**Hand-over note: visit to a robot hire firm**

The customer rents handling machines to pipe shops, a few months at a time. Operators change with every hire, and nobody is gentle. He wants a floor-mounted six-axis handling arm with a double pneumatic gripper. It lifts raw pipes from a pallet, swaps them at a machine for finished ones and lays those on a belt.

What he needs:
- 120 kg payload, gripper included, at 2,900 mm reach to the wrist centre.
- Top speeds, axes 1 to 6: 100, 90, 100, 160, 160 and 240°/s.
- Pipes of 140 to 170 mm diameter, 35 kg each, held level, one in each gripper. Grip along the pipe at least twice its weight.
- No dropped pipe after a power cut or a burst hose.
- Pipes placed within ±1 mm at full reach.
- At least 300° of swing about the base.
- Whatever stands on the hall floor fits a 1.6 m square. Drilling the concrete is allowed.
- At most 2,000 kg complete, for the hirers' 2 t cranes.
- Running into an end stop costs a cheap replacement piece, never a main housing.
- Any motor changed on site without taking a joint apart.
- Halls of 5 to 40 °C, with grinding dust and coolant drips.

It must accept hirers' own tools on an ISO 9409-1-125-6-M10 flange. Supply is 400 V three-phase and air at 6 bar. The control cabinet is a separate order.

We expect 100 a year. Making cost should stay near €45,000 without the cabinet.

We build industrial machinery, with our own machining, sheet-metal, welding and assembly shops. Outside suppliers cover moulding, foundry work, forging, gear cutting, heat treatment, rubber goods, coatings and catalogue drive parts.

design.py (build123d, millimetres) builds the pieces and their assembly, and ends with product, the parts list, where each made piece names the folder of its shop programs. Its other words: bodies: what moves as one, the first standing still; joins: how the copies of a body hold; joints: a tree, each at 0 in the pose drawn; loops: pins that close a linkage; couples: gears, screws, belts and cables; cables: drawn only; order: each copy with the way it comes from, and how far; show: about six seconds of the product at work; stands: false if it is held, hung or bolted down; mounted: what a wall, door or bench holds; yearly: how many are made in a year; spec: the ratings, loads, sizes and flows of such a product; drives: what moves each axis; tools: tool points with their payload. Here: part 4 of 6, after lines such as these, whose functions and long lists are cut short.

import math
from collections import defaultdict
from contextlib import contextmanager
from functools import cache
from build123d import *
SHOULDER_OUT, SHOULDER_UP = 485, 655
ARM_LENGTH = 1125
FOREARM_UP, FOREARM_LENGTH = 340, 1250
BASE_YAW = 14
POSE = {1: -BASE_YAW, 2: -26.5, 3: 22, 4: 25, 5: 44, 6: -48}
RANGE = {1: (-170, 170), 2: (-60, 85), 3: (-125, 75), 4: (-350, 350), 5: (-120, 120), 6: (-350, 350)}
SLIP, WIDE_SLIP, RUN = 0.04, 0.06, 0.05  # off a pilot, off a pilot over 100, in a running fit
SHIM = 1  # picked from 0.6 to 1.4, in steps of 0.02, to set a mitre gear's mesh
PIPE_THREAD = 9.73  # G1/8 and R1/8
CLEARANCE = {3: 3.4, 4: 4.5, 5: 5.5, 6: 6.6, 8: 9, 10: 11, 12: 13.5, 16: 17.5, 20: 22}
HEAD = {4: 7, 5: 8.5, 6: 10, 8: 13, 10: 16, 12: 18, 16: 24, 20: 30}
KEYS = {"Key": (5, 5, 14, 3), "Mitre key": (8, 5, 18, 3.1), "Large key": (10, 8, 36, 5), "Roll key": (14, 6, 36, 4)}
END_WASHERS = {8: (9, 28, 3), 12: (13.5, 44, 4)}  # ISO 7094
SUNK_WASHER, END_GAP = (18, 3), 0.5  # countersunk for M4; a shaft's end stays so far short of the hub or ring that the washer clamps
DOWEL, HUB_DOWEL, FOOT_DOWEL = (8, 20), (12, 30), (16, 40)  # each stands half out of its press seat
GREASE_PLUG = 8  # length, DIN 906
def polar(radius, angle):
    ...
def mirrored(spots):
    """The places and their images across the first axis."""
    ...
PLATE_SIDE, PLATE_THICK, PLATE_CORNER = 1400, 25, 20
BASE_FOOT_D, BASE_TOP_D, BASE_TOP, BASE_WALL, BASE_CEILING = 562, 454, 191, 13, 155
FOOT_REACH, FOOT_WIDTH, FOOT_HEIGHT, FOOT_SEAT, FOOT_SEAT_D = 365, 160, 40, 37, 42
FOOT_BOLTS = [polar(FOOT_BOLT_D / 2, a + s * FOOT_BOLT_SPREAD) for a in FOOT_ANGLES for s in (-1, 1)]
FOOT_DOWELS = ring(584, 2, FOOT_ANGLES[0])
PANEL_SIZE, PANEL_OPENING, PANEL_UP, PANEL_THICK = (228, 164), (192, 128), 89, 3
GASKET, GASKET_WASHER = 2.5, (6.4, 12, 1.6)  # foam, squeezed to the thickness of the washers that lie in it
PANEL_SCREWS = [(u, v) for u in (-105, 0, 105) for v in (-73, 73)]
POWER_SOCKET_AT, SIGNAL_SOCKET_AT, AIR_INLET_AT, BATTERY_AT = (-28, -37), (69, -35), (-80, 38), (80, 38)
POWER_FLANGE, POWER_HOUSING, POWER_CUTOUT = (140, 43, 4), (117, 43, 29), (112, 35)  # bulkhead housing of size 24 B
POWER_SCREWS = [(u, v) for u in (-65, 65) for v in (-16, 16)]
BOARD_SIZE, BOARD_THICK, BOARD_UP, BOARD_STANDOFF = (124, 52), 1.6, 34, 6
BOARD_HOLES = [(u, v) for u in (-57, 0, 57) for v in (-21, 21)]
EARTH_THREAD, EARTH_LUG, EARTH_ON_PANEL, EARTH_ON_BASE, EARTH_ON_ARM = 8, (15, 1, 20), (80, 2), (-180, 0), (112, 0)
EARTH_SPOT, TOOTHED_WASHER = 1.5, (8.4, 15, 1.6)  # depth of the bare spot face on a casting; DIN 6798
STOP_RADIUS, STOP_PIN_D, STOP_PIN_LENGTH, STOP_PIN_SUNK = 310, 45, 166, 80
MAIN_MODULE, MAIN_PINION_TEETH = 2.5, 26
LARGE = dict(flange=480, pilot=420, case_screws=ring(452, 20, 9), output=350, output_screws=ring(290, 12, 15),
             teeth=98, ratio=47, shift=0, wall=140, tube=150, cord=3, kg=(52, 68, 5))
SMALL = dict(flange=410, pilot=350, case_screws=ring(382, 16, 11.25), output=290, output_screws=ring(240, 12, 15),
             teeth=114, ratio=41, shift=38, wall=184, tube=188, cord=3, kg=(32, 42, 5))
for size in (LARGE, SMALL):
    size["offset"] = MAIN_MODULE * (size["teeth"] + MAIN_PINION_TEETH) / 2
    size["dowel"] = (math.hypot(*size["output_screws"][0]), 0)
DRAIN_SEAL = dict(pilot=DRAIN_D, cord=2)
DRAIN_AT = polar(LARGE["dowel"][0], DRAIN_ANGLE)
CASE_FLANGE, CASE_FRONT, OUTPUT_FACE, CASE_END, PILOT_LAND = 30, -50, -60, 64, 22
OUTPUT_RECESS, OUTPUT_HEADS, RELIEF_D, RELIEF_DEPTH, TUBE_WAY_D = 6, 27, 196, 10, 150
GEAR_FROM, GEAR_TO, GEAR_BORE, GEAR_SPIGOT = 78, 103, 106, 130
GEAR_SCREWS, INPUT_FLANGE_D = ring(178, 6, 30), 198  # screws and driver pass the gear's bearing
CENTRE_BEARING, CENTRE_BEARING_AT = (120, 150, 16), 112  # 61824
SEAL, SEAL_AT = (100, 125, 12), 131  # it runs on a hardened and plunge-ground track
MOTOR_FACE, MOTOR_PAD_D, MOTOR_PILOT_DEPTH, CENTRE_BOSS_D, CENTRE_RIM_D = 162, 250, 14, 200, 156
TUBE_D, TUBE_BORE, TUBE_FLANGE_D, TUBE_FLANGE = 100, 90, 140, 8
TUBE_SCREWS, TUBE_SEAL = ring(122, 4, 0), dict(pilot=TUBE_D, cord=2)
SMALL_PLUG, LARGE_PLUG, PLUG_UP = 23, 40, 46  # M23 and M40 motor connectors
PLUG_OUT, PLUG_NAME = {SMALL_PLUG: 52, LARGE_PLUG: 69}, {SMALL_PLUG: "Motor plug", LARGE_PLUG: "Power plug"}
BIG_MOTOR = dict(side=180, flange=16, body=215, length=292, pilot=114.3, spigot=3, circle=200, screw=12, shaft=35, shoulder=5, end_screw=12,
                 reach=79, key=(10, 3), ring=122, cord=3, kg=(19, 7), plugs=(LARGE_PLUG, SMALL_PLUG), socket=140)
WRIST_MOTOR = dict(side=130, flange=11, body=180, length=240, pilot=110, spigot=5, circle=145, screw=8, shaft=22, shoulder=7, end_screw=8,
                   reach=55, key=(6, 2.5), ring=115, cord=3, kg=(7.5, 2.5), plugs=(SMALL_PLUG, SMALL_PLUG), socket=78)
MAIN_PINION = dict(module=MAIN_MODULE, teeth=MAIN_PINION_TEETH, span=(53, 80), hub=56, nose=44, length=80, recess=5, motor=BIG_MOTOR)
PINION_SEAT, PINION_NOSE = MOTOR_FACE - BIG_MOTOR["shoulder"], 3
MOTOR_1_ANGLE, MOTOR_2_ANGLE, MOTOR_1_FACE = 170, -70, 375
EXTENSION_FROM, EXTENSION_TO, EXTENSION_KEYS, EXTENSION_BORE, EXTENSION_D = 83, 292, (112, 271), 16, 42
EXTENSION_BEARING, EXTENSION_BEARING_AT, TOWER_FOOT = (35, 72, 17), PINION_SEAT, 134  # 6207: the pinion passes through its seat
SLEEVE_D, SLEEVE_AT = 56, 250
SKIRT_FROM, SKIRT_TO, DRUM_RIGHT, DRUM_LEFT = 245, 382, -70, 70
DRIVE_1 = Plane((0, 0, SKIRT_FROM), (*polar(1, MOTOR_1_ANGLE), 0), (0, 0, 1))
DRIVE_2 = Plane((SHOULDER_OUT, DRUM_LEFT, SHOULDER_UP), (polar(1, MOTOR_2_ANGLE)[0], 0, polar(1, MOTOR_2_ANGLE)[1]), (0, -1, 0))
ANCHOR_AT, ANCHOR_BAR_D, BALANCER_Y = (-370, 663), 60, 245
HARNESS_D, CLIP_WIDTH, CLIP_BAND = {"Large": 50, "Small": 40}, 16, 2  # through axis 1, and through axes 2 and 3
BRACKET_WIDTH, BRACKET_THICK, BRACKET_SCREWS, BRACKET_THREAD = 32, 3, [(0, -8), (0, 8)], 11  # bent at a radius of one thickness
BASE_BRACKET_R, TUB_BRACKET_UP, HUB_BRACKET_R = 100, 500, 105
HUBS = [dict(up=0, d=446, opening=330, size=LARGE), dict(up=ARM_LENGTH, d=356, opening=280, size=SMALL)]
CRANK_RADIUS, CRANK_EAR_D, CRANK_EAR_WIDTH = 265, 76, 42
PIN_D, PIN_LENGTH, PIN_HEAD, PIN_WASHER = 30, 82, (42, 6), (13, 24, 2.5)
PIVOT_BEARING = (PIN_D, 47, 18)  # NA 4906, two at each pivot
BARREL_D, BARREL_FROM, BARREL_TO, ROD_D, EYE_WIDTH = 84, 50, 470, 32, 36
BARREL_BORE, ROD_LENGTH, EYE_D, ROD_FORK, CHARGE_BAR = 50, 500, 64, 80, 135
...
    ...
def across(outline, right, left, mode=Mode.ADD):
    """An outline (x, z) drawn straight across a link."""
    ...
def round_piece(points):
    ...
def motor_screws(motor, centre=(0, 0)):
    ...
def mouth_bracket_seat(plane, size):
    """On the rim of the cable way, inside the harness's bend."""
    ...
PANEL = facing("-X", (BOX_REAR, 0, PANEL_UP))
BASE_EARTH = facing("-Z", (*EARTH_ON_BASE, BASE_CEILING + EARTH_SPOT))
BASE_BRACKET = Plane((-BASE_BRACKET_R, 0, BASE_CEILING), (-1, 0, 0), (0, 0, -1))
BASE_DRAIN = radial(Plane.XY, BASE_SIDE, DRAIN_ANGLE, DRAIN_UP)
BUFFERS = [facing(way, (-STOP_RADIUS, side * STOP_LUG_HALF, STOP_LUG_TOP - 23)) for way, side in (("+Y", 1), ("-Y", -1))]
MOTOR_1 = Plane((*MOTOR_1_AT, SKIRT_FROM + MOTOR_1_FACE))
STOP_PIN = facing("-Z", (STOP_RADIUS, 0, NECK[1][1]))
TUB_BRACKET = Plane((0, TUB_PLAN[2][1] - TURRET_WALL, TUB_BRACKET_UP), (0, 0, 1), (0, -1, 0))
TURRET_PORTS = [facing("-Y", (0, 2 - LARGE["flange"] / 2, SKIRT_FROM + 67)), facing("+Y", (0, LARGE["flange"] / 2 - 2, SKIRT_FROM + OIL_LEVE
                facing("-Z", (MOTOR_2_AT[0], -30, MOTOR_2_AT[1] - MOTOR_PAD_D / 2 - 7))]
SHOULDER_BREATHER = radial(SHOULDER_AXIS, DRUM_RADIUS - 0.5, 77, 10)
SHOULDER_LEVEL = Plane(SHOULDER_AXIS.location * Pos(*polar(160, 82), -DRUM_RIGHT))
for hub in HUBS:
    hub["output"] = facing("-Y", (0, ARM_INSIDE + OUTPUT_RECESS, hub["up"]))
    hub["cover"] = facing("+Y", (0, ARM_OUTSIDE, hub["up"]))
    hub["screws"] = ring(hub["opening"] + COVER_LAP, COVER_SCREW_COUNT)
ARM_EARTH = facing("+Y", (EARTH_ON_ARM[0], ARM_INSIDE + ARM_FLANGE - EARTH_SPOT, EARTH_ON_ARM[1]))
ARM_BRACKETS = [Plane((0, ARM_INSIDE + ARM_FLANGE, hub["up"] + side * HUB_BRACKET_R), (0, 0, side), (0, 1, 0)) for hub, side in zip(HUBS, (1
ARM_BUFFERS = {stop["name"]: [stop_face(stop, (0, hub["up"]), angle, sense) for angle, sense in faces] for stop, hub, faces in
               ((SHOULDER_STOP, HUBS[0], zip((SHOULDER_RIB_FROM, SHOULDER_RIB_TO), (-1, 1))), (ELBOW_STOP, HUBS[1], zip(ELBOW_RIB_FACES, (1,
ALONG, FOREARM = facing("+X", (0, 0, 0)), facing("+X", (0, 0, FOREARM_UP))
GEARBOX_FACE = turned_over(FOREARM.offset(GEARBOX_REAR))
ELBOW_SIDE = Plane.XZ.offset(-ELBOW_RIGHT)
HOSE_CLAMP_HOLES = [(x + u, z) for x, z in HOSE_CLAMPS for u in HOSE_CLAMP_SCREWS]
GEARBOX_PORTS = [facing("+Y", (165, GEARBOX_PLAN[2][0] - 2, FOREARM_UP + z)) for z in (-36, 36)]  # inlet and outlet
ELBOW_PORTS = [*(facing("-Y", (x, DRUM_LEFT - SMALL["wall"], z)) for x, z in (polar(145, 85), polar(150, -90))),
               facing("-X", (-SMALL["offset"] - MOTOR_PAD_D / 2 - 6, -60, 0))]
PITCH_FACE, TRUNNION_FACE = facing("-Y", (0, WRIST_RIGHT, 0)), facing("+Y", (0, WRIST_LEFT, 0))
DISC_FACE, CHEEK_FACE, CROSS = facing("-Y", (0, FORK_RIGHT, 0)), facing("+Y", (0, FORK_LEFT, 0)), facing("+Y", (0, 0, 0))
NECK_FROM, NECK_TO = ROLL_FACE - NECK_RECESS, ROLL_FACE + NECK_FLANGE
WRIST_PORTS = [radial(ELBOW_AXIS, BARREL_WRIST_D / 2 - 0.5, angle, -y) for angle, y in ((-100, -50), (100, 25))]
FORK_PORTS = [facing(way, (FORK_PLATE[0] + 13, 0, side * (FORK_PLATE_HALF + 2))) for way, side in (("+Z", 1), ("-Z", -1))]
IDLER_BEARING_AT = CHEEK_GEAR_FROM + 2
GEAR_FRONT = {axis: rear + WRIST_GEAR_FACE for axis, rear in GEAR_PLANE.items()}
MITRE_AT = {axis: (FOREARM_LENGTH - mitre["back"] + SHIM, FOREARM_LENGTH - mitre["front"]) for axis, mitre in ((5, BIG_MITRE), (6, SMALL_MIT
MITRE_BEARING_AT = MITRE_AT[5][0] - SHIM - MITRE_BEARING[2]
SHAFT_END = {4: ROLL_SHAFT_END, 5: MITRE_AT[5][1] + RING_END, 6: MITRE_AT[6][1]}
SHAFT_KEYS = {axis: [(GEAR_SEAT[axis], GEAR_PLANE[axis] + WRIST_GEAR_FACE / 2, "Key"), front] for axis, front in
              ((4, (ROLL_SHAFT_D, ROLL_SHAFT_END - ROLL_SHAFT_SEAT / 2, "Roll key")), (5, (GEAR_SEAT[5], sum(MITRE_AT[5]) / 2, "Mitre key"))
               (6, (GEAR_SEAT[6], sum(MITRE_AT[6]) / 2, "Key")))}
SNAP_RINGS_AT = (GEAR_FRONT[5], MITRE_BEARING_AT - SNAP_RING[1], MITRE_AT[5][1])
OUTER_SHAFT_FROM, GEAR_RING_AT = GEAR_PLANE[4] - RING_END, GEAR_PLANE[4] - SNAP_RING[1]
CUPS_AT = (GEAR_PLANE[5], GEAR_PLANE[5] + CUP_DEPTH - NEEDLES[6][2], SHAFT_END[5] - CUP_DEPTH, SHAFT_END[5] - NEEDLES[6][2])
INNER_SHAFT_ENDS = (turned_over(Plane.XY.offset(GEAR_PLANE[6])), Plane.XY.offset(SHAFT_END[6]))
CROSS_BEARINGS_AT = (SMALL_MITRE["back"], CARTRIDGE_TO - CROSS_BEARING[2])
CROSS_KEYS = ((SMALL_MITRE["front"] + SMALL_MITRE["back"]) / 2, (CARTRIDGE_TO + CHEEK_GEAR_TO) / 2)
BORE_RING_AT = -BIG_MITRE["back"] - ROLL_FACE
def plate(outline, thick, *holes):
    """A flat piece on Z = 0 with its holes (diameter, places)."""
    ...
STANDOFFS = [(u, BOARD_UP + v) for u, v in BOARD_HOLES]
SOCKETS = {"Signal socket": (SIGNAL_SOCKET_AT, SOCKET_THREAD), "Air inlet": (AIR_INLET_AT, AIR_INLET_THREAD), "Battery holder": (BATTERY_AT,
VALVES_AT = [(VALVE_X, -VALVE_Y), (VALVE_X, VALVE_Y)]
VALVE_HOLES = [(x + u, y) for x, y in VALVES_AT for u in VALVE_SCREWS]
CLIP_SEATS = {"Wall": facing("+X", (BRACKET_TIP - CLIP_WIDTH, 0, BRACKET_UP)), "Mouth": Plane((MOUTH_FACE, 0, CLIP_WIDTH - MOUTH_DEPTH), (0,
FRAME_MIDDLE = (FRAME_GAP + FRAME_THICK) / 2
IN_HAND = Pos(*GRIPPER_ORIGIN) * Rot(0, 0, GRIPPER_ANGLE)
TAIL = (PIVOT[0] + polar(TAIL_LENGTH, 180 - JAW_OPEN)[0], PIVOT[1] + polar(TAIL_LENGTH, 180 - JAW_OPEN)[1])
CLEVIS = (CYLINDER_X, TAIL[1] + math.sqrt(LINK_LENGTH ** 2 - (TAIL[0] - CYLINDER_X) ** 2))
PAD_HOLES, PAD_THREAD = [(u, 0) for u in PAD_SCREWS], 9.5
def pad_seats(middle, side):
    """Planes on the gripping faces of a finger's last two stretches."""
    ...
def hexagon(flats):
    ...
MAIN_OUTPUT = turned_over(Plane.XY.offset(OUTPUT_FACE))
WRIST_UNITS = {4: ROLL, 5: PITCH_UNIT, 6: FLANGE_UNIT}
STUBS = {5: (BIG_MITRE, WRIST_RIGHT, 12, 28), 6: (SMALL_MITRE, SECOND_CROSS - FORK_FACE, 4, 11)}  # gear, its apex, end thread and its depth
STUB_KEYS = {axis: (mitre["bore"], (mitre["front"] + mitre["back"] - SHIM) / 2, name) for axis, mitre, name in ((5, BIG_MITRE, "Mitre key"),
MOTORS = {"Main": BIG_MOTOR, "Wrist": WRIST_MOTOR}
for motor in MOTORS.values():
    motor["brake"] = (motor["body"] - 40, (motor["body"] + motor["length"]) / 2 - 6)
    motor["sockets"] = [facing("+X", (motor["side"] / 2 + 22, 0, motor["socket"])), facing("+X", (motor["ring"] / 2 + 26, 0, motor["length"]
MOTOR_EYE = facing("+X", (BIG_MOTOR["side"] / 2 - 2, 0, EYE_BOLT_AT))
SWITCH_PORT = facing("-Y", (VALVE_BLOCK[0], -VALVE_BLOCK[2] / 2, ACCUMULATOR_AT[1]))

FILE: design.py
@cache
def lock_nut(thread):
    return plate(hexagon(thread + 6), 5, (thread, [(0, 0)]))


@cache
def nut(d, height, collar=0):
    """A locking nut has a collar round its nylon ring."""
    with BuildPart() as body:
        slab(hexagon(HEAD[d]), Plane.XY, 0, height)
        if collar:
            boss(Plane.XY, (HEAD[d] - 1, height, height + collar, 1.2 * d))
        bore(Plane.XY, (d, 0, height + collar))
    return body.part


@cache
def earth_lug():
    """The wire leaves along X."""
    d, thick, length = EARTH_LUG
    with BuildPart() as lug:
        add(plate(belt((0, 0), d, (length / 2, 0), 6), thick, (EARTH_THREAD + 0.4, [(0, 0)])))
        boss(facing("+X", (0, 0, 3.5)), (6.5, length / 2, length))
    return lug.part


@cache
def hose_bushing():
    return round_piece(section([(HOSE_EYE[1] + 6, -2, 0), (HOSE_EYE[1] + 0.3, 0, HAND_PLATE)], [(HOSE_CLAMP_BORE + 1, -2, HAND_PLATE)]))


@cache
def tie_mount():
    length, width, height = TIE_MOUNT
    with BuildPart() as saddle:
        slab(centred(length, width, 3), Plane.XY, 0, height)
        screw_holes(Plane.XY.offset(height), [(0, 0)], 5, height, height / 2)
        for x in (-length / 3, length / 3):
            across(Pos(x, height / 2) * centred(5.5, 2), -width, width, Mode.SUBTRACT)
    return saddle.part


@cache
def harness_clip(name):
    """Drawn tight round the harness and a bracket's tongue; its rubber lining is drawn as one with it"""
    d, half = HARNESS_D[name], BRACKET_WIDTH / 2
    u, v = polar(d / 2, 2 * math.degrees(math.atan(2 * half / d)) - 90)
    with BuildPart() as clip:
        with BuildSketch():
            with BuildLine():
                Polyline((-u, d / 2 + v), (-half, 0), (-half, -BRACKET_THICK), (half, -BRACKET_THICK), (half, 0), (u, d / 2 + v))
                ThreePointArc((u, d / 2 + v), (0, d), (-u, d / 2 + v))
            inside = make_face()
            offset(amount=CLIP_BAND)
            add(inside, mode=Mode.SUBTRACT)
        extrude(amount=CLIP_WIDTH / 2, both=True)
        boss(facing("+X", (0, d + CLIP_BAND + 4, 0)), (10, -9, 7), (7, 7, 13))
    return clip.part


@cache
def hose_clamp():
    length, width, height = HOSE_CLAMP
    with BuildPart() as clamp:
        slab(centred(length, width, 8), Plane.XY, 0, height)
        bore(facing("+Y", (0, 0, height / 2)), (HOSE_CLAMP_BORE, -width, width))
        screw_holes(Plane.XY.offset(height), [(u, 0) for u in HOSE_CLAMP_SCREWS], 6, height, 12)
    return clamp.part


# Push-in ports, each a plane on its mouth and the hose that it takes. A valve's exhausts end in a silencer under its supply.
VALVE_PORTS = {"A": (facing("-X", (-VALVE_BODY[0] / 2 - 22, 0, VALVE_BODY[2] - 9)), HOSE_D), "B": (facing("-X", (-VALVE_BODY[0] / 2 - 22, 0, 10)), HOSE_D),
               "supply": (facing("+X", (VALVE_BODY[0] / 2 + 22, 0, VALVE_BODY[2] - 9)), LOOP_D)}
DISTRIBUTOR_PORTS = [(facing("-X", (-DISTRIBUTOR[0] / 2 - 22, 0, DISTRIBUTOR[2] / 2 + 0.5)), HOSE_D),
                     *((facing("+Z", (0, y, DISTRIBUTOR[2] + 22)), LOOP_D) for y in (-8, 8))]
VALVE_TOP, DISTRIBUTOR_SCREWS, COIL_UP = Plane.XY.offset(VALVE_BODY[2]), [(0, -VALVE_Y), (0, VALVE_Y)], 24


def push_in_port(plane, hose):
    slab(hexagon(hose + 6), plane, -23, -16)
    turned(section([(hose + 5, -16, 0)], [(hose, -12, 0)]), plane)


@cache
def valve_body():
    with BuildPart() as valve:
        slab(centred(*VALVE_BODY[:2], 2), Plane.XY, 0, VALVE_BODY[2])
        for port in VALVE_PORTS.values():
            push_in_port(*port)
        boss(facing("+X", (VALVE_BODY[0] / 2, 0, 10)), (15, -1, 5), (12, 5, 22, 9))
        tapped(turned_over(Plane.XY), [(u, 0) for u in VALVE_SCREWS], 4, 9)
        tapped(VALVE_TOP, [(DISTRIBUTOR_X, 0)], 4, 9)
    return valve.part


@cache
def air_distributor():
    with BuildPart() as block:
        add(plate(centred(*DISTRIBUTOR[:2], 2), DISTRIBUTOR[2], (CLEARANCE[4], DISTRIBUTOR_SCREWS)))
        for port in DISTRIBUTOR_PORTS:
            push_in_port(*port)
    return block.part


@cache
def valve_coil():
    """With its plug; it stands on the valve's end, along X."""
    length, width, height = COIL
    with BuildPart() as coil:
        across(oblong(0, length - 24, 0, height, 3), -width / 2, width / 2)
        across(oblong(length - 26, length, 8, height - 6, 4), 1 - width / 2, width / 2 - 1)
        boss(facing("+X", (length, 0, height / 2)), (14, -1, 8))
    return coil.part


CYLINDER_PORT_FACE = facing("+Y", (0, CYLINDER_SIDE / 2, 0))
CYLINDER_PORT_SPOTS = [(0, -z) for z in CYLINDER_PORTS]
PISTON, PISTON_HOME, ROD_END = 20, CYLINDER_LENGTH - 15, facing("-Z", (0, 0, -ROD_OUT))
FITTING_UP, FITTING_OUT, PILOT_D, PILOT_UP = 21, 22, 4, 34
GAUGE_PORT, GRIP_SWITCH = facing("-X", (-10, 0, FITTING_UP)), (11, 20)
SENSOR_AT = PISTON_HOME - (PISTON + STROKE) / 2
SENSOR_GLANDS = [facing("-Y", (x, -SENSOR_BOX[1] / 2, SENSOR_BOX[2] / 2)) for x in (-20, -10, 0, 10, 20)]


def slot_outline(less=0):
    """The T-slot in the barrel's side on X."""
    (neck, lip, width, depth), side = SENSOR_SLOT, CYLINDER_SIDE / 2
    return shape(mirrored([(side, neck / 2 - less), (side - lip - less, neck / 2 - less), (side - lip - less, width / 2 - less), (side - depth, width / 2 - less)]))


@cache
def cylinder_barrel():
    """Z runs from the rod's end to the rear."""
    with BuildPart() as barrel:
        slab(centred(CYLINDER_SIDE, CYLINDER_SIDE, 8), Plane.XY, 0, CYLINDER_LENGTH)
        bore(Plane.XY, (16 + RUN, 0, PISTON_HOME - PISTON - STROKE), (63 + RUN, PISTON_HOME - PISTON - STROKE, PISTON_HOME))
        tapped(turned_over(Plane.XY), CYLINDER_SCREWS, 8, 16)
        bore(CYLINDER_PORT_FACE, (4, -14, -6), (PIPE_THREAD, -6, 0), at=CYLINDER_PORT_SPOTS)
        bore(Plane.XY, (3, *CYLINDER_PORTS), at=[(0, CYLINDER_SIDE / 2 - 11)])
        for turn in (0, 180):
            slab(Rot(0, 0, turn) * slot_outline(), Plane.XY, 0, CYLINDER_LENGTH, Mode.SUBTRACT)
    return barrel.part


@cache
def cylinder_piston():
    """With its rod, drawn retracted."""
    with BuildPart() as piston:
        turned(section([(16, -ROD_OUT, PISTON_HOME - PISTON), (63, PISTON_HOME - PISTON, PISTON_HOME)]))
        tapped(ROD_END, [(0, 0)], *ROD_THREAD)
    return piston.part


@cache
def piston_sensor():
    """It lies in the barrel's slot, where its own screw clamps it."""
    with BuildPart() as sensor:
        slab(slot_outline(RUN), Plane.XY, SENSOR_AT - SENSOR_LENGTH / 2, SENSOR_AT + SENSOR_LENGTH / 2)
    return sensor.part


def port_fitting(d):
    """A banjo with the hose's socket on X and the pilot tube's on top; the ways to the pilot tube aren't drawn"""
    boss(Plane.XY, (PIPE_THREAD, -5, 0), (12, 0, 6), (d, 6, FITTING_UP + 7), (9, FITTING_UP + 7, PILOT_UP))
    slab(hexagon(13), Plane.XY, 0, 6)
    turned(section([(11, 0, 9), (13, 9, FITTING_OUT)]), facing("+X", (0, 0, FITTING_UP)))
    bore(facing("+X", (0, 0, FITTING_UP)), (5, 0, 10), (HOSE_D, 10, FITTING_OUT))
    bore(Plane.XY, (5, -5, FITTING_UP))
    bore(Plane.XY, (PILOT_D, PILOT_UP - 7, PILOT_UP))


@cache
def tee_fitting():
    with BuildPart() as fitting:
        port_fitting(12)
    return fitting.part


@cache
def check_valve():
    """Its poppet and pilot piston aren't drawn"""
    with BuildPart() as valve:
        port_fitting(15)
        boss(GAUGE_PORT, (10, -6, 0))
        bore(GAUGE_PORT, (5, -5, 0))
    return valve.part


@cache
def grip_switch():
    d, length = GRIP_SWITCH
    return round_piece(section([(5, -4, 0), (d, 0, length - 4), (6, length - 4, length)]))


@cache
def sensor_box():
    with BuildPart() as box:
        slab(centred(*SENSOR_BOX[:2], 3), Plane.XY, 0, SENSOR_BOX[2])
        for gland in SENSOR_GLANDS:
            boss(gland, (9, -1, 8))
        bore(Plane.XY, (CLEARANCE[4], 0, SENSOR_BOX[2] - SENSOR_BOX_SUNK), (8, SENSOR_BOX[2] - SENSOR_BOX_SUNK, SENSOR_BOX[2]), at=SENSOR_BOX_SCREWS)
    return box.part


# ================================================================ putting it together
BASE = Pos(0, 0, PLATE_THICK) * Rot(0, 0, BASE_YAW - 90)
TURRET = BASE * Rot(0, 0, POSE[1])
ARM = TURRET * Pos(SHOULDER_OUT, 0, SHOULDER_UP) * Rot(0, POSE[2], 0)
ELBOW = ARM * Pos(0, 0, ARM_LENGTH) * Rot(0, POSE[3], 0)
WRIST = ELBOW * Pos(FOREARM_LENGTH, 0, FOREARM_UP) * Rot(POSE[4], 0, 0)
FORK = WRIST * Rot(0, POSE[5], 0)
FLANGE = FORK * Rot(POSE[6], 0, 0)
HAND = FLANGE * Pos(TOOL_FACE + ADAPTER, 0, 0)
OVER = Rot(180, 0, 0)

# Screws are 10.9 in iron and steel and 8.8 in aluminium, and all go in with thread-locker, which also seals those that reach a gear room.
# Pressed hubs and bearing rings get retaining compound as well; they are listed as "press" alone
# The balancer's pins go in with mounting paste only, so that they can be drawn.
# Axes 1 to 3 run in oil. The wrist's gears are packed with grease; their plates, covers and necks are set with liquid gasket, which isn't drawn
# Reducer 4 is sealed and greased for life; the gearbox, the wrist housing, the fork and its cheek each have an inlet and an outlet plug.

PLACES, BODIES, JOINS, JOINTS, COUPLES, LOOPS, STEPS = defaultdict(list), defaultdict(list), [], [], [], [], [[]]
MOTOR_COPIES, PLUGS, FITTINGS, EARTH_LUGS, CLIPS = {}, {}, [], defaultdict(list), defaultdict(list)


def on(frame, plane):
    return frame * plane.location


def up(frame, z):
    return frame * Pos(0, 0, z)


def point(frame, *at):
    return [round(v, 4) for v in (frame * Pos(*at)).position]


def way(frame, *direction):
    return [round(v, 7) for v in (frame * Pos(*(direction or (0, 0, 1)))).position - frame.position]


def fit(name, body, at):
    """Gives one more copy its place and its body."""
    PLACES[name].append(at)
    BODIES[body].append(f"{name}-{len(PLACES[name])}")
    return BODIES[body][-1]


def put(copies, frame=None, travel=0, **more):
    """A step of the order: the copies come from the frame's +Z, or from its -Z if the travel is negative."""
    step = {"put": [copies] if isinstance(copies, str) else list(copies), **more}
    if travel:
        step.update({"from": way(frame, 0, 0, math.copysign(1, travel)), "travel": abs(travel)})
    STEPS[-1].append(step)
    return copies


def mount(name, body, at, travel=0, pressed_in=None):
    copy = put(fit(name, body, at), at, travel)
    if pressed_in:
        JOINS.append([copy, pressed_in, "press"])
    return copy


@contextmanager
def group(name, frame, travel, **more):
    """What is built on the bench and then fitted as one."""
    STEPS.append([])
    yield
    steps = STEPS.pop()
    STEPS[-1].append({"group": name, "steps": steps})
    put("@" + name, frame, travel, **more)


def screws(size, body, face, spots, kind="Screw"):
    return put([fit(f"{kind} {size}", body, face * Pos(*spot)) for spot in spots], face, int(size.split("x")[1]) + 3)


def from_aside(name, body, face, spots, lift, reach):
    """Copies that stand under something: each comes in from outside its circle, then down onto the face."""
    for spot in spots:
        outward = Vector(spot).normalized() * reach
        put(fit(name, body, face * Pos(*spot)), path=[way(face, 0, 0, lift), way(face, *outward)])


def hinge(name, carrier, body, frame, **more):
    JOINTS.append({"name": name, "type": "hinge", "on": carrier, "moves": body, "at": point(frame), "axis": way(frame), **more})


def axis(number, carrier, body, frame):
    hinge(f"axis {number}", carrier, body, frame, range=[limit - POSE[number] for limit in RANGE[number]])


def geared(follows, drive, ratio, between, **more):
    COUPLES.append({"follows": follows, "drive": drive, "ratio": ratio, "between": between, **more})


def meshing(gear, count, seat_at, mate_count):
    """The seat, turned so that its gear's teeth stand in the gaps of the one already placed."""
    there, here = ((a.inverse() * up(b, 1)).position for a, b in ((gear, seat_at), (seat_at, gear)))
    sense = -1 if Vector(way(gear)).dot(Vector(way(seat_at))) < -0.5 else 1
    phase = math.degrees(math.atan2(there.Y, there.X)) * count
    return seat_at * Rot(0, 0, math.degrees(math.atan2(here.Y, here.X)) + (sense * phase + 180) / mate_count)


def bearing(name, housing, shaft, at, travel, pressed_in=None, pressed_on=None):
    rings = put([fit(f"{name} outer ring", housing, at), fit(f"{name} inner ring", shaft, at)], at, travel)
    JOINS.extend([ring_copy, other, "press"] for ring_copy, other in zip(rings, (pressed_in, pressed_on)) if other)
    return rings


def key(body, shaft, d, middle, name, from_end=False):
    """A key whose seat reaches into a bore comes along the shaft, and then drops in."""
    _, height, length, sunk = KEYS[name]
    copy = fit(name, body, shaft * Pos(d / 2 - sunk, 0, middle))
    return put(copy, path=[way(shaft, height, 0, 0), way(shaft, 0, 0, 3 * length)]) if from_end else put(copy, shaft * Rot(0, 90, 0), 12)


def pin(size, body, face, spots, pressed_in):
    """Dowels that stand half out of the face."""
    for spot in spots:
        mount("Dowel {}x{}".format(*size), body, face * Pos(*spot, -size[1] / 2), size[1], pressed_in)


def plugs(body, frame, planes, name="Grease plug"):
    for plane in planes:
        mount(name, body, on(frame, plane), 20)


def shim(name, body, apex):
    mount(f"{name} shim", body, up(apex, MITRES[name]["back"] - SHIM), -45)


def end_screw(thread, length, body, end):
    """The washer and the screw that clamp a hub against its shoulder."""
    mount(f"End washer M{thread}", body, end, 10)
    screws(f"M{thread}x{length}", body, up(end, END_WASHERS[thread][2]), [(0, 0)])


def pinion_screw(p, body, shoulder, length):
    end_screw(p["motor"]["end_screw"], length, body, up(shoulder, p["length"] - p["recess"]))


def drawn_up(name, p, body, shoulder, length):
    """A pinion slips onto its motor's shaft, so no force goes through the motor's bearings; the key drives it, and the end screw clamps it."""
    copy = mount(name, body, shoulder, p["length"] + 5)
    pinion_screw(p, body, shoulder, length)
    return copy


def seal(name, body, face, unit, travel=10):
    """An O-ring in the groove of the face."""
    mount(f"{name} O-ring", body, up(face, -o_ring_way(unit)[2] / 2), travel)


def earth(body, at, length=16):
    """A ring terminal under a screw of its own, on a toothed washer that bites into a bare spot."""
    mount("Toothed washer", body, at, 10)
    EARTH_LUGS[body].append(up(at, TOOTHED_WASHER[2]))
    mount("Earth lug", body, EARTH_LUGS[body][-1], 10)
    screws(f"M{EARTH_THREAD}x{length}", body, up(at, TOOTHED_WASHER[2] + EARTH_LUG[1]), [(0, 0)])


def harness_bracket(name, size, body, seat_at, *moves):
    """With the clip that holds the harness on its tongue; the moves lead from its seat to the open."""
    clip_at, path = on(seat_at, CLIP_SEATS[name]), [way(seat_at, *move) for move in moves]
    with group(f"{body} bracket {len(CLIPS[body]) + 1}", seat_at, 0, path=path):
        tongue = mount(f"{name} bracket", body, seat_at)
        JOINS.append([mount(f"{size} harness clip", body, clip_at, 2 * CLIP_WIDTH), tongue, "clamp"])
    put([fit("Screw M6x12", body, seat_at * Pos(*spot, BRACKET_THICK)) for spot in BRACKET_SCREWS], path=path)
    CLIPS[body].append(clip_at * Pos(0, HARNESS_D[size] / 2))


def fit_motor(number, kind, body, face, spindle):
    """The motor with its flange on `face`; its key points along the spindle's X."""
    rotor = f"rotor {number}"
    case = [fit(f"{kind} motor {part}", body, face) for part in ("stator", "brake", "encoder")]
    MOTOR_COPIES[number] = [case[0], fit(f"{kind} motor rotor", rotor, spindle)]
    put([*case, MOTOR_COPIES[number][1]])
    if kind == "Main":
        mount("Eye bolt", body, on(face, MOTOR_EYE), 16)
    hinge(rotor, body, rotor, spindle)


def plug_in(number, kind, body, face, turns):
    places = [on(face, socket) * Rot(0, 0, turn) for socket, turn in zip(MOTORS[kind]["sockets"], turns)]
    put([fit(PLUG_NAME[d], body, at) for d, at in zip(MOTORS[kind]["plugs"], places)], places[0], 16)
    PLUGS[number] = [at * Pos(PLUG_OUT[d], 0, PLUG_UP) for d, at in zip(MOTORS[kind]["plugs"], places)]


def main_reducer(number, housing, body, drive, link, output):
    """Seal, bearing, reducer, centre gear and cable tube of a main axis; gives the gear's copy."""
    size, name, tube = (LARGE, "Large", "Short") if number < 3 else (SMALL, "Small", "Long")
    wheel, gear_at, reach = f"centre gear {number}", up(drive, GEAR_FROM + size["shift"]), size["tube"] + 30
    mount("Lip seal", body, up(drive, SEAL_AT + size["shift"]), -reach, housing)
    with group(f"reducer {number}", drive, -reach):
        unit = put([fit(("Base", "Shoulder", "Elbow")[number - 1] + " reducer case", body, drive), fit(f"{name} reducer output", link, output), fit(f"{name} reducer input", wheel, drive)])
        seal(name, body, drive, size, reach)
        with group(wheel, gear_at, 10):
            gear = mount(f"{name} centre gear", wheel, gear_at)
            # The reducer locates the gear; this bearing only takes the pinion's push, and its outer ring floats in an H7 seat.
            bearing("Centre bearing", body, wheel, up(drive, CENTRE_BEARING_AT + size["shift"]), 25, pressed_on=gear)
        screws("M8x25", wheel, up(gear_at, GEAR_TO - GEAR_FROM - 9), GEAR_SCREWS)
        pin(HUB_DOWEL, link, on(output, MAIN_OUTPUT), [size["dowel"]], unit[1])
        if size is LARGE:
            seal("Drain", link, output * Pos(*DRAIN_AT, OUTPUT_FACE) * OVER, DRAIN_SEAL)
        seal("Tube", link, on(output, MAIN_OUTPUT), TUBE_SEAL)
        mount(f"{tube} cable tube", link, up(output, OUTPUT_FACE), -reach - 60)
        screws("M6x16", link, up(output, OUTPUT_FACE - TUBE_FLANGE) * OVER, TUBE_SCREWS)
    screws("M12x50", body, up(drive, -CASE_FLANGE) * OVER, size["case_screws"])
    hinge(wheel, body, wheel, drive)
    geared(wheel, f"axis {number}", size["ratio"] * (-1 if number == 2 else 1), [unit[2], unit[1]], unit=True)
    return gear


def spindle_of(drive, size):
    return meshing(drive, size["teeth"], drive * Pos(size["offset"], 0), MAIN_PINION_TEETH)


def pinion_seat(spindle, size):
    return up(spindle, PINION_SEAT + size["shift"]) * OVER


def main_motor(number, size, body, drive, gear, turns):
    spindle, face = spindle_of(drive, size), drive * Pos(size["offset"], 0, MOTOR_FACE + size["shift"]) * Rot(0, 0, 180)
    harness_bracket("Mouth", "Small", body, on(drive, mouth_bracket_seat(Plane.XY, size)), (0, 0, 80))
    seal("Main motor", body, face, BIG_MOTOR)
    with group(f"motor {number}", drive, 110):
        fit_motor(number, "Main", body, face, up(spindle, MOTOR_FACE + size["shift"]))
        pinion_copy = drawn_up("Main pinion", MAIN_PINION, f"rotor {number}", pinion_seat(spindle, size), 30)
    screws("M12x35", body, up(face, BIG_MOTOR["flange"]), motor_screws(BIG_MOTOR))
    plug_in(number, "Main", body, face, turns)
    geared(f"rotor {number}", f"centre gear {number}", -size["teeth"] / MAIN_PINION_TEETH, [pinion_copy, gear])


def output_screws(link, output, size):
    screws("M16x50", link, up(output, OUTPUT_FACE - OUTPUT_HEADS) * OVER, size["output_screws"])


# ---------------------------------------------------------------- base and axis 1
drive_1, output_1, panel = on(TURRET, DRIVE_1), up(BASE, SKIRT_FROM), on(BASE, PANEL) * Pos(0, 0, GASKET_WASHER[2])
spindle_1, board = spindle_of(drive_1, LARGE), panel * Pos(0, BOARD_UP, PANEL_THICK - BOARD_STANDOFF - BOARD_THICK)
pin(FOOT_DOWEL, "base", BASE, FOOT_DOWELS, mount("Floor plate", "base", up(BASE, -PLATE_THICK)))
with group("foot", BASE, 100):
    turret = mount("Turret", "turret", TURRET)
    mount("Stop pin", "turret", up(on(TURRET, STOP_PIN), -STOP_PIN_SUNK), STOP_PIN_SUNK + 10, turret)
    gear_1 = main_reducer(1, turret, "turret", drive_1, "base", output_1)
    with group("base", BASE, -70):
        mount("Base", "base", BASE)
        for plane in BUFFERS:
            mount("Base buffer", "base", on(BASE, plane), 20)
        plugs("base", BASE, [BASE_DRAIN])
        earth("base", on(BASE, BASE_EARTH) * Rot(0, 0, 180))
    output_screws("base", output_1, LARGE)
    harness_bracket("Wall", "Large", "base", on(BASE, BASE_BRACKET), (0, 0, BASE_TOP))
    harness_bracket("Wall", "Large", "turret", on(TURRET, TUB_BRACKET), (0, 0, 50), (300, 0, 0))
from_aside("Washer M20", "base", up(BASE, FOOT_SEAT), FOOT_BOLTS, 10, 500)
from_aside("Bolt M20x60", "base", up(BASE, FOOT_SEAT + 3), FOOT_BOLTS, 63, 500)
mount("Gasket", "base", up(on(BASE, PANEL), (GASKET_WASHER[2] - GASKET) / 2), 10)
put([fit("Washer M6", "base", on(BASE, PANEL) * Pos(*spot)) for spot in PANEL_SCREWS], panel, 10)
with group("panel", panel, 60):
    panel_copy = mount("Panel", "base", panel)
    for spot in STANDOFFS:
        mount("Standoff", "base", panel * Pos(*spot, PANEL_THICK) * OVER, -BOARD_STANDOFF - 3, panel_copy)
    for name, (spot, thread) in SOCKETS.items():
        mount(name, "base", panel * Pos(*spot, PANEL_THICK), 60)
        mount(f"Lock nut M{thread}", "base", panel * Pos(*spot) * OVER, 60)
    mount("Power socket", "base", panel * Pos(*POWER_SOCKET_AT, PANEL_THICK), 30)
    screws("M4x8", "base", panel * Pos(*POWER_SOCKET_AT, PANEL_THICK + POWER_FLANGE[2]), POWER_SCREWS)
    JOINS.append([mount("Membrane", "base", panel * Pos(0, BOARD_UP, PANEL_THICK), 10), panel_copy, "glue"])  # self-adhesive
    earth("base", panel * Pos(*EARTH_ON_PANEL) * OVER * Rot(0, 0, 180), 20)
    mount(f"Nut M{EARTH_THREAD}", "base", panel * Pos(*EARTH_ON_PANEL, PANEL_THICK), 20)
    mount("Brake board", "base", board, -20)
    screws("M3x6", "base", board * OVER, BOARD_HOLES, "Pan screw")
screws("M6x16", "base", up(panel, PANEL_THICK), PANEL_SCREWS)
motor_1 = on(TURRET, MOTOR_1) * Rot(0, 0, 180)
seal("Main motor", "turret", motor_1, BIG_MOTOR)
with group("motor 1", motor_1, MOTOR_1_FACE - CASE_END + 15):
    fit_motor(1, "Main", "turret", motor_1, up(spindle_1, MOTOR_1_FACE))
    # Bearing, coupling and pinion are pressed onto the bare shaft; the whole then slips onto the motor, whose bearings take no force.
    with group("extension", drive_1, -80):
        extension = mount("Extension shaft", "rotor 1", spindle_1)
        # The motor locates this shaft, so the outer ring floats in an H7 seat.
        bearing("Extension bearing", "turret", "rotor 1", up(spindle_1, EXTENSION_BEARING_AT), -100, pressed_on=extension)
        for middle in EXTENSION_KEYS:
            key("rotor 1", spindle_1, BIG_MOTOR["shaft"], middle, "Large key")
        mount("Coupling", "rotor 1", up(spindle_1, SLEEVE_AT), 50, extension)
        pinion_1 = mount("Main pinion", "rotor 1", pinion_seat(spindle_1, LARGE), MAIN_PINION["length"] + 5, extension)
    pinion_screw(MAIN_PINION, "rotor 1", pinion_seat(spindle_1, LARGE), 240)
screws("M12x35", "turret", up(motor_1, BIG_MOTOR["flange"]), motor_screws(BIG_MOTOR))
plug_in(1, "Main", "turret", motor_1, (-90, -45))
geared("rotor 1", "centre gear 1", -LARGE["teeth"] / MAIN_PINION_TEETH, [pinion_1, gear_1])
axis(1, "base", "turret", TURRET)

# ---------------------------------------------------------------- axis 2, lower arm and balancer
drive_2, (output_2, output_3) = on(TURRET, DRIVE_2), (up(on(ARM, hub["output"]), -OUTPUT_FACE) for hub in HUBS)
main_motor(2, LARGE, "turret", drive_2, main_reducer(2, turret, "turret", drive_2, "lower arm", output_2), (0, 0))
plugs("turret", TURRET, TURRET_PORTS, "Oil plug")
plugs("turret", TURRET, [SHOULDER_LEVEL])
plugs("turret", TURRET, [SHOULDER_BREATHER], "Breather")
with group("lower arm", output_2, -70):
    arm = mount("Lower arm", "lower arm", ARM)
    for name, planes in ARM_BUFFERS.items():
        plugs("lower arm", ARM, planes, f"{name} buffer")
output_screws("lower arm", output_2, LARGE)
earth("lower arm", on(ARM, ARM_EARTH) * Rot(0, 0, 180))
axis(2, "turret", "lower arm", on(ARM, CROSS))

# The balancer is charged once it is pinned in, with the arm upright. It pulls with 16 kN there and 23 kN at most,
# and leaves the drive 3900 N m at most of the 9200 that arm and payload ask. Its pressure switch stops the robot if the gas leaks,
# and the motor's brake alone then holds 12700 N m.
anchor, crank = TURRET * Pos(ANCHOR_AT[0], BALANCER_Y, ANCHOR_AT[1]), ARM * Pos(-CRANK_RADIUS, BALANCER_Y, 0)
span = (anchor.inverse() * crank).position
barrel = anchor * Rot(0, math.degrees(math.atan2(-span.Z, span.X)), 0)
with group("balancer", on(barrel, ALONG), -120, turn={"at": point(crank), "axis": way(TURRET, 0, 1, 0), "angle": 10}):
    barrel_copy, rod_copy = put([fit("Balancer barrel", "balancer barrel", barrel), fit("Balancer rod", "balancer rod", barrel * Pos(span.length, 0, 0))])
    mount("Pressure switch", "balancer barrel", on(barrel, SWITCH_PORT), 15)
    for body, eye_body, eye, at, width in (("turret", "balancer barrel", barrel_copy, anchor, EYE_WIDTH), ("lower arm", "balancer rod", rod_copy, crank, ROD_FORK)):
        for turn in (Pos(), OVER):
            bearing("Pivot bearing", eye_body, body, on(at, CROSS) * turn * Pos(0, 0, width / 2 - PIVOT_BEARING[2]), 25, eye)
anchor_head, crank_head = up(on(anchor, CROSS), EYE_WIDTH / 2 + 1), up(on(crank, CROSS), PIN_LENGTH / 2)
for body, head, casting in (("turret", anchor_head, turret), ("lower arm", crank_head, arm)):
    mount("Balancer pin", body, head, 90, casting)
    mount("Washer M12", body, up(head, PIN_HEAD[1]), 10)
    screws("M12x120", body, up(head, PIN_HEAD[1] + PIN_WASHER[2]), [(0, 0)])
crank_tail = up(crank_head, -PIN_LENGTH) * OVER
for name, z in (("End washer M12", 0), ("Locking nut M12", END_WASHERS[12][2])):
    put(fit(name, "lower arm", up(crank_tail, z)), path=[way(crank_tail, 0, 0, 32), way(ARM, -100, 0, 0)])
hinge("balancer swing", "turret", "balancer barrel", on(anchor, CROSS))
JOINTS.append({"name": "balancer stroke", "type": "slide", "on": "balancer barrel", "moves": "balancer rod", "at": point(barrel, BARREL_TO, 0, 0), "axis": way(barrel, 1, 0, 0)})
LOOPS.append({"between": ["balancer rod", "lower arm"], "at": point(crank), "axis": way(ARM, 0, 1, 0)})

# ---------------------------------------------------------------- axis 3
drive_3, forearm = on(ELBOW, DRIVE_3), on(ELBOW, FOREARM)
with group("elbow", drive_3, 70):
    elbow = mount("Elbow housing", "elbow", ELBOW)
    gear_3 = main_reducer(3, elbow, "elbow", drive_3, "lower arm", output_3)
output_screws("lower arm", output_3, SMALL)
for plane in ARM_BRACKETS:
    harness_bracket("Wall", "Small", "lower arm", on(ARM, plane), (0, 0, 20), (-HUB_BRACKET_R, 0, 0), (0, 0, 160))
main_motor(3, SMALL, "elbow", drive_3, gear_3, (180, 180))
plugs("elbow", ELBOW, GEARBOX_PORTS, "Oil plug")
plugs("elbow", ELBOW, ELBOW_PORTS)
axis(3, "lower arm", "elbow", on(ELBOW, CROSS))

# ---------------------------------------------------------------- nested shafts and forearm
SHAFT_NAME = {4: "Outer", 5: "Middle", 6: "Inner"}
SHAFT_BODY = {number: f"{name.lower()} shaft" for number, name in SHAFT_NAME.items()}


def snap(k, travel):
    mount("Snap ring", SHAFT_BODY[5], up(forearm, SNAP_RINGS_AT[k]), travel)


def end_washer(body, face):
    """Its screw draws a hub home, and keeps it there."""
    mount("Sunk washer", body, face, 10)
    screws("M4x12", body, up(face, SUNK_WASHER[1]), [(0, 0)], "Countersunk screw")


with group("shafts", forearm, 160):
    shafts = {4: mount("Outer shaft", SHAFT_BODY[4], forearm)}
    bearing("Shaft bearing", "elbow", SHAFT_BODY[4], up(forearm, ROLL_BEARING_AT), -110, elbow, shafts[4])
    mount("Large needle cup", SHAFT_BODY[4], up(forearm, OUTER_SHAFT_FROM), -20, shafts[4])
    with group("inner shafts", forearm, ROLL_SHAFT_END):
        shafts[5] = mount("Middle shaft", SHAFT_BODY[5], forearm)
        for at in CUPS_AT[1::-1]:
            mount("Small needle cup", SHAFT_BODY[5], up(forearm, at), GEAR_PLANE[5] - at - 20, shafts[5])
        shafts[6] = mount("Inner shaft", SHAFT_BODY[6], forearm, SHAFT_END[6])
        for at in CUPS_AT[2:]:
            mount("Small needle cup", SHAFT_BODY[5], up(forearm, at), SHAFT_END[6] - at + 5, shafts[5])
    snap(0, -45)
    for number, end in ((4, 0), (4, 1), (5, 0)):
        key(SHAFT_BODY[number], forearm, *SHAFT_KEYS[number][end])
shaft_gears = {}
for number, name in SHAFT_NAME.items():
    if number == 6:
        mount("Thrust washer", SHAFT_BODY[6], up(forearm, GEAR_FRONT[6]), -80)
        key(SHAFT_BODY[6], forearm, *SHAFT_KEYS[6][0])
    shaft_gears[number] = mount(f"{name} gear", SHAFT_BODY[number], up(forearm, GEAR_PLANE[number]), -80, shafts[number])
    if number == 4:
        mount("Large snap ring", SHAFT_BODY[4], up(forearm, GEAR_RING_AT), -80)
end_washer(SHAFT_BODY[6], on(forearm, INNER_SHAFT_ENDS[0]))
pin(DOWEL, "elbow", up(forearm, ELBOW_FRONT), [FOREARM_DOWEL], elbow)
with group("forearm", forearm, 1050):
    tube = mount("Forearm tube", "elbow", forearm)
    JOINS += [[mount(name, "elbow", forearm, travel), tube, "weld"] for name, travel in (("Forearm flange", -25), ("Forearm bell", 25))]  # MAG fillet welds
from_aside("Screw M10x40", "elbow", up(forearm, ELBOW_FRONT + FOREARM_FLANGE), FOREARM_SCREWS, 43, 60)
valve_plate = ELBOW * Pos(0, 0, FOREARM_UP + VALVE_FLAT)
VALVES = [valve_plate * Pos(x, y, VALVE_PLATE_THICK) for x, y in VALVES_AT]
distributor = valve_plate * Pos(VALVE_X + DISTRIBUTOR_X, 0, VALVE_PLATE_THICK + VALVE_BODY[2])
with group("valves", valve_plate, 20):
    mount("Valve plate", "elbow", valve_plate)
    for at in VALVES:
        put([fit("Valve", "elbow", at), *(fit("Valve coil", "elbow", at * Rot(0, 0, turn) * Pos(VALVE_BODY[0] / 2, 0, COIL_UP)) for turn in (0, 180))], at, 20)
    screws("M4x12", "elbow", valve_plate * OVER, VALVE_HOLES, "Countersunk screw")
    mount("Air distributor", "elbow", distributor, 10)
    screws("M4x20", "elbow", up(distributor, DISTRIBUTOR[2]), DISTRIBUTOR_SCREWS)
screws("M5x10", "elbow", up(valve_plate, VALVE_PLATE_THICK), [(x, 0) for x in VALVE_PLATE_SCREWS])
mount("Tie mount", "elbow", valve_plate * Pos(TIE_MOUNT_AT, 0), 10)
screws("M5x10", "elbow", up(valve_plate, TIE_MOUNT[2] / 2), [(TIE_MOUNT_AT, 0)])
put([fit("Hose clamp", "elbow", on(ELBOW, ELBOW_SIDE) * Pos(*spot)) for spot in HOSE_CLAMPS], drive_3, 20)
screws("M6x40", "elbow", up(on(ELBOW, ELBOW_SIDE), HOSE_CLAMP[2] - 12), HOSE_CLAMP_HOLES)

# ---------------------------------------------------------------- axis 4
UNIT_NAME = {4: "Roll", 5: "Pitch", 6: "Flange"}
units = {}


def wrist_reducer(number, frames, bodies, travel=0):
    """Case, output and input, each on its body, and the O-ring."""
    name = UNIT_NAME[number]
    units[number] = put([fit(f"{name} reducer {part}", body, at) for part, body, at in zip(("case", "output", "input"), bodies, frames)], frames[0], travel)
    seal(name, bodies[0], frames[0] * OVER, WRIST_UNITS[number], 70)
    geared(bodies[2], f"axis {number}", -WRIST_UNITS[number]["ratio"], [units[number][2], units[number][1]], unit=True)
    if "dowel" in WRIST_UNITS[number]:
        pin(DOWEL, bodies[1], up(frames[1], WRIST_UNITS[number]["face"]), [WRIST_UNITS[number]["dowel"]], units[number][1])


bell, wrist, apex = up(forearm, BELL_FACE), on(WRIST, ALONG), up(forearm, FOREARM_LENGTH) * OVER
with group("reducer 4", bell, 320):
    wrist_reducer(4, (bell, up(wrist, BELL_FACE - FOREARM_LENGTH), bell), ("elbow", "wrist", SHAFT_BODY[4]))
mount("Collar", "elbow", up(bell, ROLL["thick"]), 260)
screws("M10x55", "elbow", up(bell, ROLL["thick"] + COLLAR_SEAT), ROLL["case_screws"])
sleeve = mount("Bearing sleeve", "wrist", up(wrist, ROLL_FACE), 220)
for turn in (60, 240):  # clear of the dowel
    at = up(wrist, ROLL_FACE) * Rot(0, 0, turn)
    put(fit("Sleeve shim", "wrist", at), at * Rot(0, 90, 0), SLEEVE_FLANGE_D)
screws("M6x20", "wrist", up(wrist, ROLL_FACE + SLEEVE_FLANGE), SLEEVE_SCREWS)
snap(1, 70)
bearing("Mitre bearing", "wrist", SHAFT_BODY[5], up(forearm, MITRE_BEARING_AT), 70, sleeve, shafts[5])
mount("Bore snap ring", "wrist", up(wrist, ROLL_FACE + BORE_RING_AT), 70)
shim("Large", SHAFT_BODY[5], apex)  # this one only fills the room between the snap rings
key(SHAFT_BODY[5], forearm, *SHAFT_KEYS[5][1], from_end=True)
mitres = {5: mount("Large mitre gear", SHAFT_BODY[5], apex, -60, shafts[5])}
snap(2, 35)
mount("Thrust washer", SHAFT_BODY[6], up(forearm, MITRE_AT[6][0] - THRUST_WASHER[2]), 40)
key(SHAFT_BODY[6], forearm, *SHAFT_KEYS[6][1])
mitres[6] = mount("Small mitre gear", SHAFT_BODY[6], apex, -60, shafts[6])
end_washer(SHAFT_BODY[6], on(forearm, INNER_SHAFT_ENDS[1]))
put(fit("Wrist housing", "wrist", WRIST), wrist, 220)
plugs("wrist", WRIST, WRIST_PORTS)
from_aside("Screw M10x30", "wrist", up(wrist, NECK_TO), ROLL["output_screws"], 33, 100)
axis(4, "elbow", "wrist", wrist)

# ---------------------------------------------------------------- wrist motors, once both ends of the shafts are done
motor_plate, wrist_pinions = on(ELBOW, GEARBOX_FACE), {}
pin(DOWEL, "elbow", motor_plate, MOTOR_PLATE_DOWELS, elbow)
mount("Motor plate", "elbow", motor_plate, 20)
screws("M8x20", "elbow", up(motor_plate, MOTOR_PLATE_THICK - 9), MOTOR_PLATE_SCREWS)
for number, name, length, roll, turns in ((5, "Wrist", 20, 180, (180, 180)), (4, "Roll", 40, 90, (135, 135)), (6, "Flange", 20, 90, (70, 90))):
    seat_at, (wheel_teeth, pinion_teeth) = forearm * Pos(*WRIST_MOTOR_AT[number], GEARBOX_REAR - MOTOR_PLATE_THICK), WRIST_TEETH[number]
    face, spindle = seat_at * Rot(0, 0, roll) * OVER, meshing(forearm, wheel_teeth, seat_at * OVER, pinion_teeth)
    seal("Wrist motor", "elbow", face, WRIST_MOTOR)
    with group(f"motor {number}", face, 100):
        fit_motor(number, "Wrist", "elbow", face, spindle)
        wrist_pinions[number] = drawn_up(f"{name} pinion", WRIST_PINIONS[number], f"rotor {number}", up(spindle, -WRIST_MOTOR["shoulder"]) * OVER, length)
    screws("M8x25", "elbow", up(face, WRIST_MOTOR["flange"]), motor_screws(WRIST_MOTOR))
    plug_in(number, "Wrist", "elbow", face, turns)

# ---------------------------------------------------------------- axis 5
fork = put(fit("Fork", "fork", FORK), on(FORK, ALONG), 260)
plugs("fork", FORK, FORK_PORTS)
pitch, disc_at = on(WRIST, PITCH_FACE), on(FORK, DISC_FACE)
pitch_mitre_at = meshing(apex, BIG_MITRE["teeth"], up(pitch, WRIST_RIGHT), BIG_MITRE["teeth"])
with group("reducer 5", pitch, 110):
    wrist_reducer(5, (pitch, up(disc_at, FORK_RIGHT - WRIST_RIGHT), up(pitch_mitre_at, -WRIST_RIGHT)), ("wrist", "fork", "pitch input"))
    shim("Large", "pitch input", pitch_mitre_at)
    key("pitch input", pitch_mitre_at, *STUB_KEYS[5])
    pitch_mitre = mount("Large mitre gear", "pitch input", pitch_mitre_at, -30)
    end_screw(STUBS[5][2], 30, "pitch input", up(pitch_mitre_at, BIG_MITRE["front"]) * OVER)
screws("M8x30", "wrist", up(pitch, PITCH_UNIT["thick"]), PITCH_UNIT["case_screws"])
pin((8, 30), "fork", disc_at, DISC_DOWELS, fork)
mount("Side disc", "fork", disc_at, 25)
screws("M8x25", "fork", up(disc_at, DISC_THICK - 8.5), PITCH_UNIT["output_screws"])
screws("M8x30", "fork", up(disc_at, DISC_THICK - 8.5), DISC_SCREWS)
mount("Set screw M8x10", "fork", up(disc_at, DISC_THICK - 1), 15)
mount("Oil plug", "fork", disc_at * Pos(*DISC_PLUG_AT, DISC_THICK - DISC_PLUG_SUNK), 20)
axis(5, "wrist", "fork", on(FORK, CROSS))


# ---------------------------------------------------------------- axis 6
def cross_shaft(name, body, at, shaft_body, spindle):
    """A cross shaft with its bearings and mitre gear in the trunnion or the cartridge; gives the housing's, the shaft's and the gear's copies."""
    with group(name.lower(), at, 120):
        housing = mount(name, body, at)
        shaft = mount("Cross shaft", shaft_body, spindle, 100)
        for z, travel in zip(CROSS_BEARINGS_AT, (-40, 40)):
            bearing("Cross bearing", body, shaft_body, up(spindle, z), travel, pressed_on=shaft)
        shim("Small", shaft_body, spindle)
        for middle in CROSS_KEYS:
            key(shaft_body, spindle, SMALL_MITRE["bore"], middle, "Key")
        mitre = mount("Small mitre gear", shaft_body, spindle, -25, shaft)
        end_washer(shaft_body, up(spindle, SMALL_MITRE["front"]) * OVER)
    hinge(shaft_body, body, shaft_body, spindle)
    return housing, shaft, mitre


cheek, count = on(FORK, CROSS), SMALL_MITRE["teeth"]
first_cross = meshing(apex, count, on(WRIST, CROSS), count)
idler_at = meshing(first_cross, CHEEK_GEAR_TEETH, cheek * Pos(SECOND_CROSS / 2, 0), CHEEK_GEAR_TEETH)
second_cross = meshing(idler_at, CHEEK_GEAR_TEETH, cheek * Pos(SECOND_CROSS, 0), CHEEK_GEAR_TEETH)
flange_mitre_at = meshing(second_cross, count, up(on(FORK, ALONG), SECOND_CROSS), count)
trunnion, first_shaft, first_mitre = cross_shaft("Trunnion", "wrist", on(WRIST, CROSS), "first cross shaft", first_cross)
screws("M5x16", "wrist", up(on(WRIST, TRUNNION_FACE), TRUNNION_FLANGE), TRUNNION_SCREWS)
bearing("Trunnion bearing", "fork", "wrist", up(cheek, TRUNNION_BEARING_AT), 50, fork, trunnion)
_, second_shaft, second_mitre = cross_shaft("Cartridge", "fork", cheek * Pos(SECOND_CROSS, 0), "second cross shaft", second_cross)
screws("M5x16", "fork", cheek * Pos(SECOND_CROSS, 0, CARTRIDGE_TO - 5.5), CARTRIDGE_SCREWS)
mount("Idler pin", "fork", cheek * Pos(SECOND_CROSS / 2, 0), 50, fork)
with group("idler", cheek, 25):
    idler = mount("Idler", "idler", up(idler_at, CHEEK_GEAR_FROM))
    bearing("Idler bearing", "idler", "fork", up(idler_at, IDLER_BEARING_AT), 15, idler)
end_washer("fork", up(idler_at, IDLER_BEARING_AT + IDLER_BEARING[2]))
cheek_gears = []
for body, at, shaft in (("first cross shaft", first_cross, first_shaft), ("second cross shaft", second_cross, second_shaft)):
    cheek_gears.append(mount("Cheek gear", body, up(at, CHEEK_GEAR_FROM), 25, shaft))
    end_washer(body, up(at, CHEEK_GEAR_TO))
mount("Cheek cover", "fork", on(FORK, CHEEK_FACE), 10)
screws("M5x16", "fork", up(on(FORK, CHEEK_FACE), CHEEK_COVER_THICK), CHEEK_SCREWS)
for spot in CHEEK_PLUGS:
    mount("Grease plug", "fork", on(FORK, CHEEK_FACE) * Pos(*spot, GREASE_PLUG), 20)
nose, flange = up(on(FORK, ALONG), FORK_FACE), on(FLANGE, ALONG)
with group("reducer 6", nose, 70):
    wrist_reducer(6, (nose, up(flange, FORK_FACE), up(flange_mitre_at, FORK_FACE - SECOND_CROSS)), ("fork", "hand", "flange input"))
    shim("Small", "flange input", flange_mitre_at)
    key("flange input", flange_mitre_at, *STUB_KEYS[6])
    flange_mitre = mount("Small mitre gear", "flange input", flange_mitre_at, -25)
    end_washer("flange input", up(flange_mitre_at, SMALL_MITRE["front"]) * OVER)
screws("M8x30", "fork", up(nose, FLANGE_UNIT["thick"]), FLANGE_UNIT["case_screws"])
tool_flange = mount("Tool flange", "hand", up(flange, TOOL_FACE - TOOL_FLANGE), 15)
screws("M8x25", "hand", up(flange, TOOL_FACE - 9), FLANGE_UNIT["output_screws"])
axis(6, "fork", "hand", flange)

# The wrist is a differential: motor 5 also turns with axis 4, and motor 6 with axes 4 and 5. The controller adds these turns.
for number, body in SHAFT_BODY.items():
    hinge(body, "elbow" if number == 4 else "wrist", body, forearm)
hinge("pitch input", "wrist", "pitch input", pitch)
hinge("flange input", "fork", "flange input", nose)
hinge("idler", "fork", "idler", idler_at)
geared(SHAFT_BODY[5], "pitch input", 1, [mitres[5], pitch_mitre])
geared("second cross shaft", "flange input", -1, [second_mitre, flange_mitre])
geared("idler", "second cross shaft", -1, [idler, cheek_gears[1]])
geared("first cross shaft", "idler", -1, [cheek_gears[0], idler])
geared(SHAFT_BODY[6], "first cross shaft", 1, [mitres[6], first_mitre])
for number in shafts:
    geared(f"rotor {number}", SHAFT_BODY[number], WRIST_TEETH[number][0] / WRIST_TEETH[number][1], [wrist_pinions[number], shaft_gears[number]])

# ---------------------------------------------------------------- grippers
# Each opens to 177, and grips pipes of 140 to 170 with 110 N m at 6 bar, between the pads of palm, fixed jaw and swinging jaw. It resists a pull of 1000 N
# out of the jaws. The pads press with 2240 N or more in all, so at a friction of 0.5 they hold 1100 N along the pipe: each is three times a pipe of 35 kg.
hand = on(HAND, ALONG)
sensor_box_at = hand * Pos(*SENSOR_BOX_AT, HAND_PLATE)
mount("Dowel 10x40", "hand", flange * Pos(*ISO_DOWEL, TOOL_FACE - 11), 20, tool_flange)
mount("Adapter", "hand", up(flange, TOOL_FACE), 40)
screws("M10x20", "hand", up(hand, -ADAPTER_SUNK), ISO_SCREWS)
SIDE_VIEW = HAND * Rot(90, 0, 0)
GRIPPERS = {1: SIDE_VIEW * IN_HAND, 2: SIDE_VIEW * OVER * IN_HAND}
CYLINDERS, BARRELS, SENSORS = {}, {}, {}


def pad(body, at):
    with group(f"pad {len(PLACES['Pad']) + 1}", at, 10):
        back = mount("Pad", body, at)
        JOINS.append([mount("Facing", body, up(at, PAD_SIZE[2]), 5), back, "glue"])
    screws("M4x12", body, up(at, PAD_SIZE[2]), PAD_HOLES, "Countersunk screw")


def finger(name, body, at, middle, side):
    copy = mount(name, body, at)
    for plane in pad_seats(middle, side):
        pad(body, on(at, plane))
    return copy


def cylinder(number, at):
    """With its sensor, clevis, wall and link; both have their ports on the robot's right."""
    piston, link, face = f"piston {number}", f"link {number}", on(at, facing("+Y", (CYLINDER_X, CYLINDER_FROM, 0)))
    BARRELS[number], SENSORS[number] = face * Rot(0, 0, 180 * number), face * Rot(0, 0, 180)
    with group(f"cylinder {number}", SIDE_VIEW, 20):
        CYLINDERS[number] = put([fit("Cylinder barrel", "hand", BARRELS[number]), fit("Cylinder piston", piston, face)])
        JOINS.append([mount("Piston sensor", "hand", SENSORS[number], CYLINDER_LENGTH), CYLINDERS[number][0], "clamp"])
        clevis = mount("Clevis", piston, face, -CLEVIS_STUD - 5)
        mount("Cylinder wall", "hand", up(face, -WALL_THICK), -45)
        screws("M8x25", "hand", up(face, -WALL_THICK) * OVER, CYLINDER_SCREWS)
        slant = math.degrees(math.atan2(TAIL[1] - CLEVIS[1], TAIL[0] - CLEVIS[0]))
        put(fit("Link", link, at * Pos(*CLEVIS, -LINK_THICK / 2) * Rot(0, 0, slant)), face, -30)
        mount("Dowel 10x24", piston, at * Pos(*CLEVIS, -CLEVIS_D / 2), 30, clevis)
    JOINTS.append({"name": f"gripper {number}", "type": "slide", "on": "hand", "moves": piston, "at": point(face), "axis": way(face, 0, 0, -1), "range": [0, STROKE]})
    hinge(link, piston, link, at * Pos(*CLEVIS))


def frame_plate(side):
    mount("Frame", "hand", up(SIDE_VIEW, side * FRAME_MIDDLE - FRAME_THICK / 2), 20 * (side > 0))
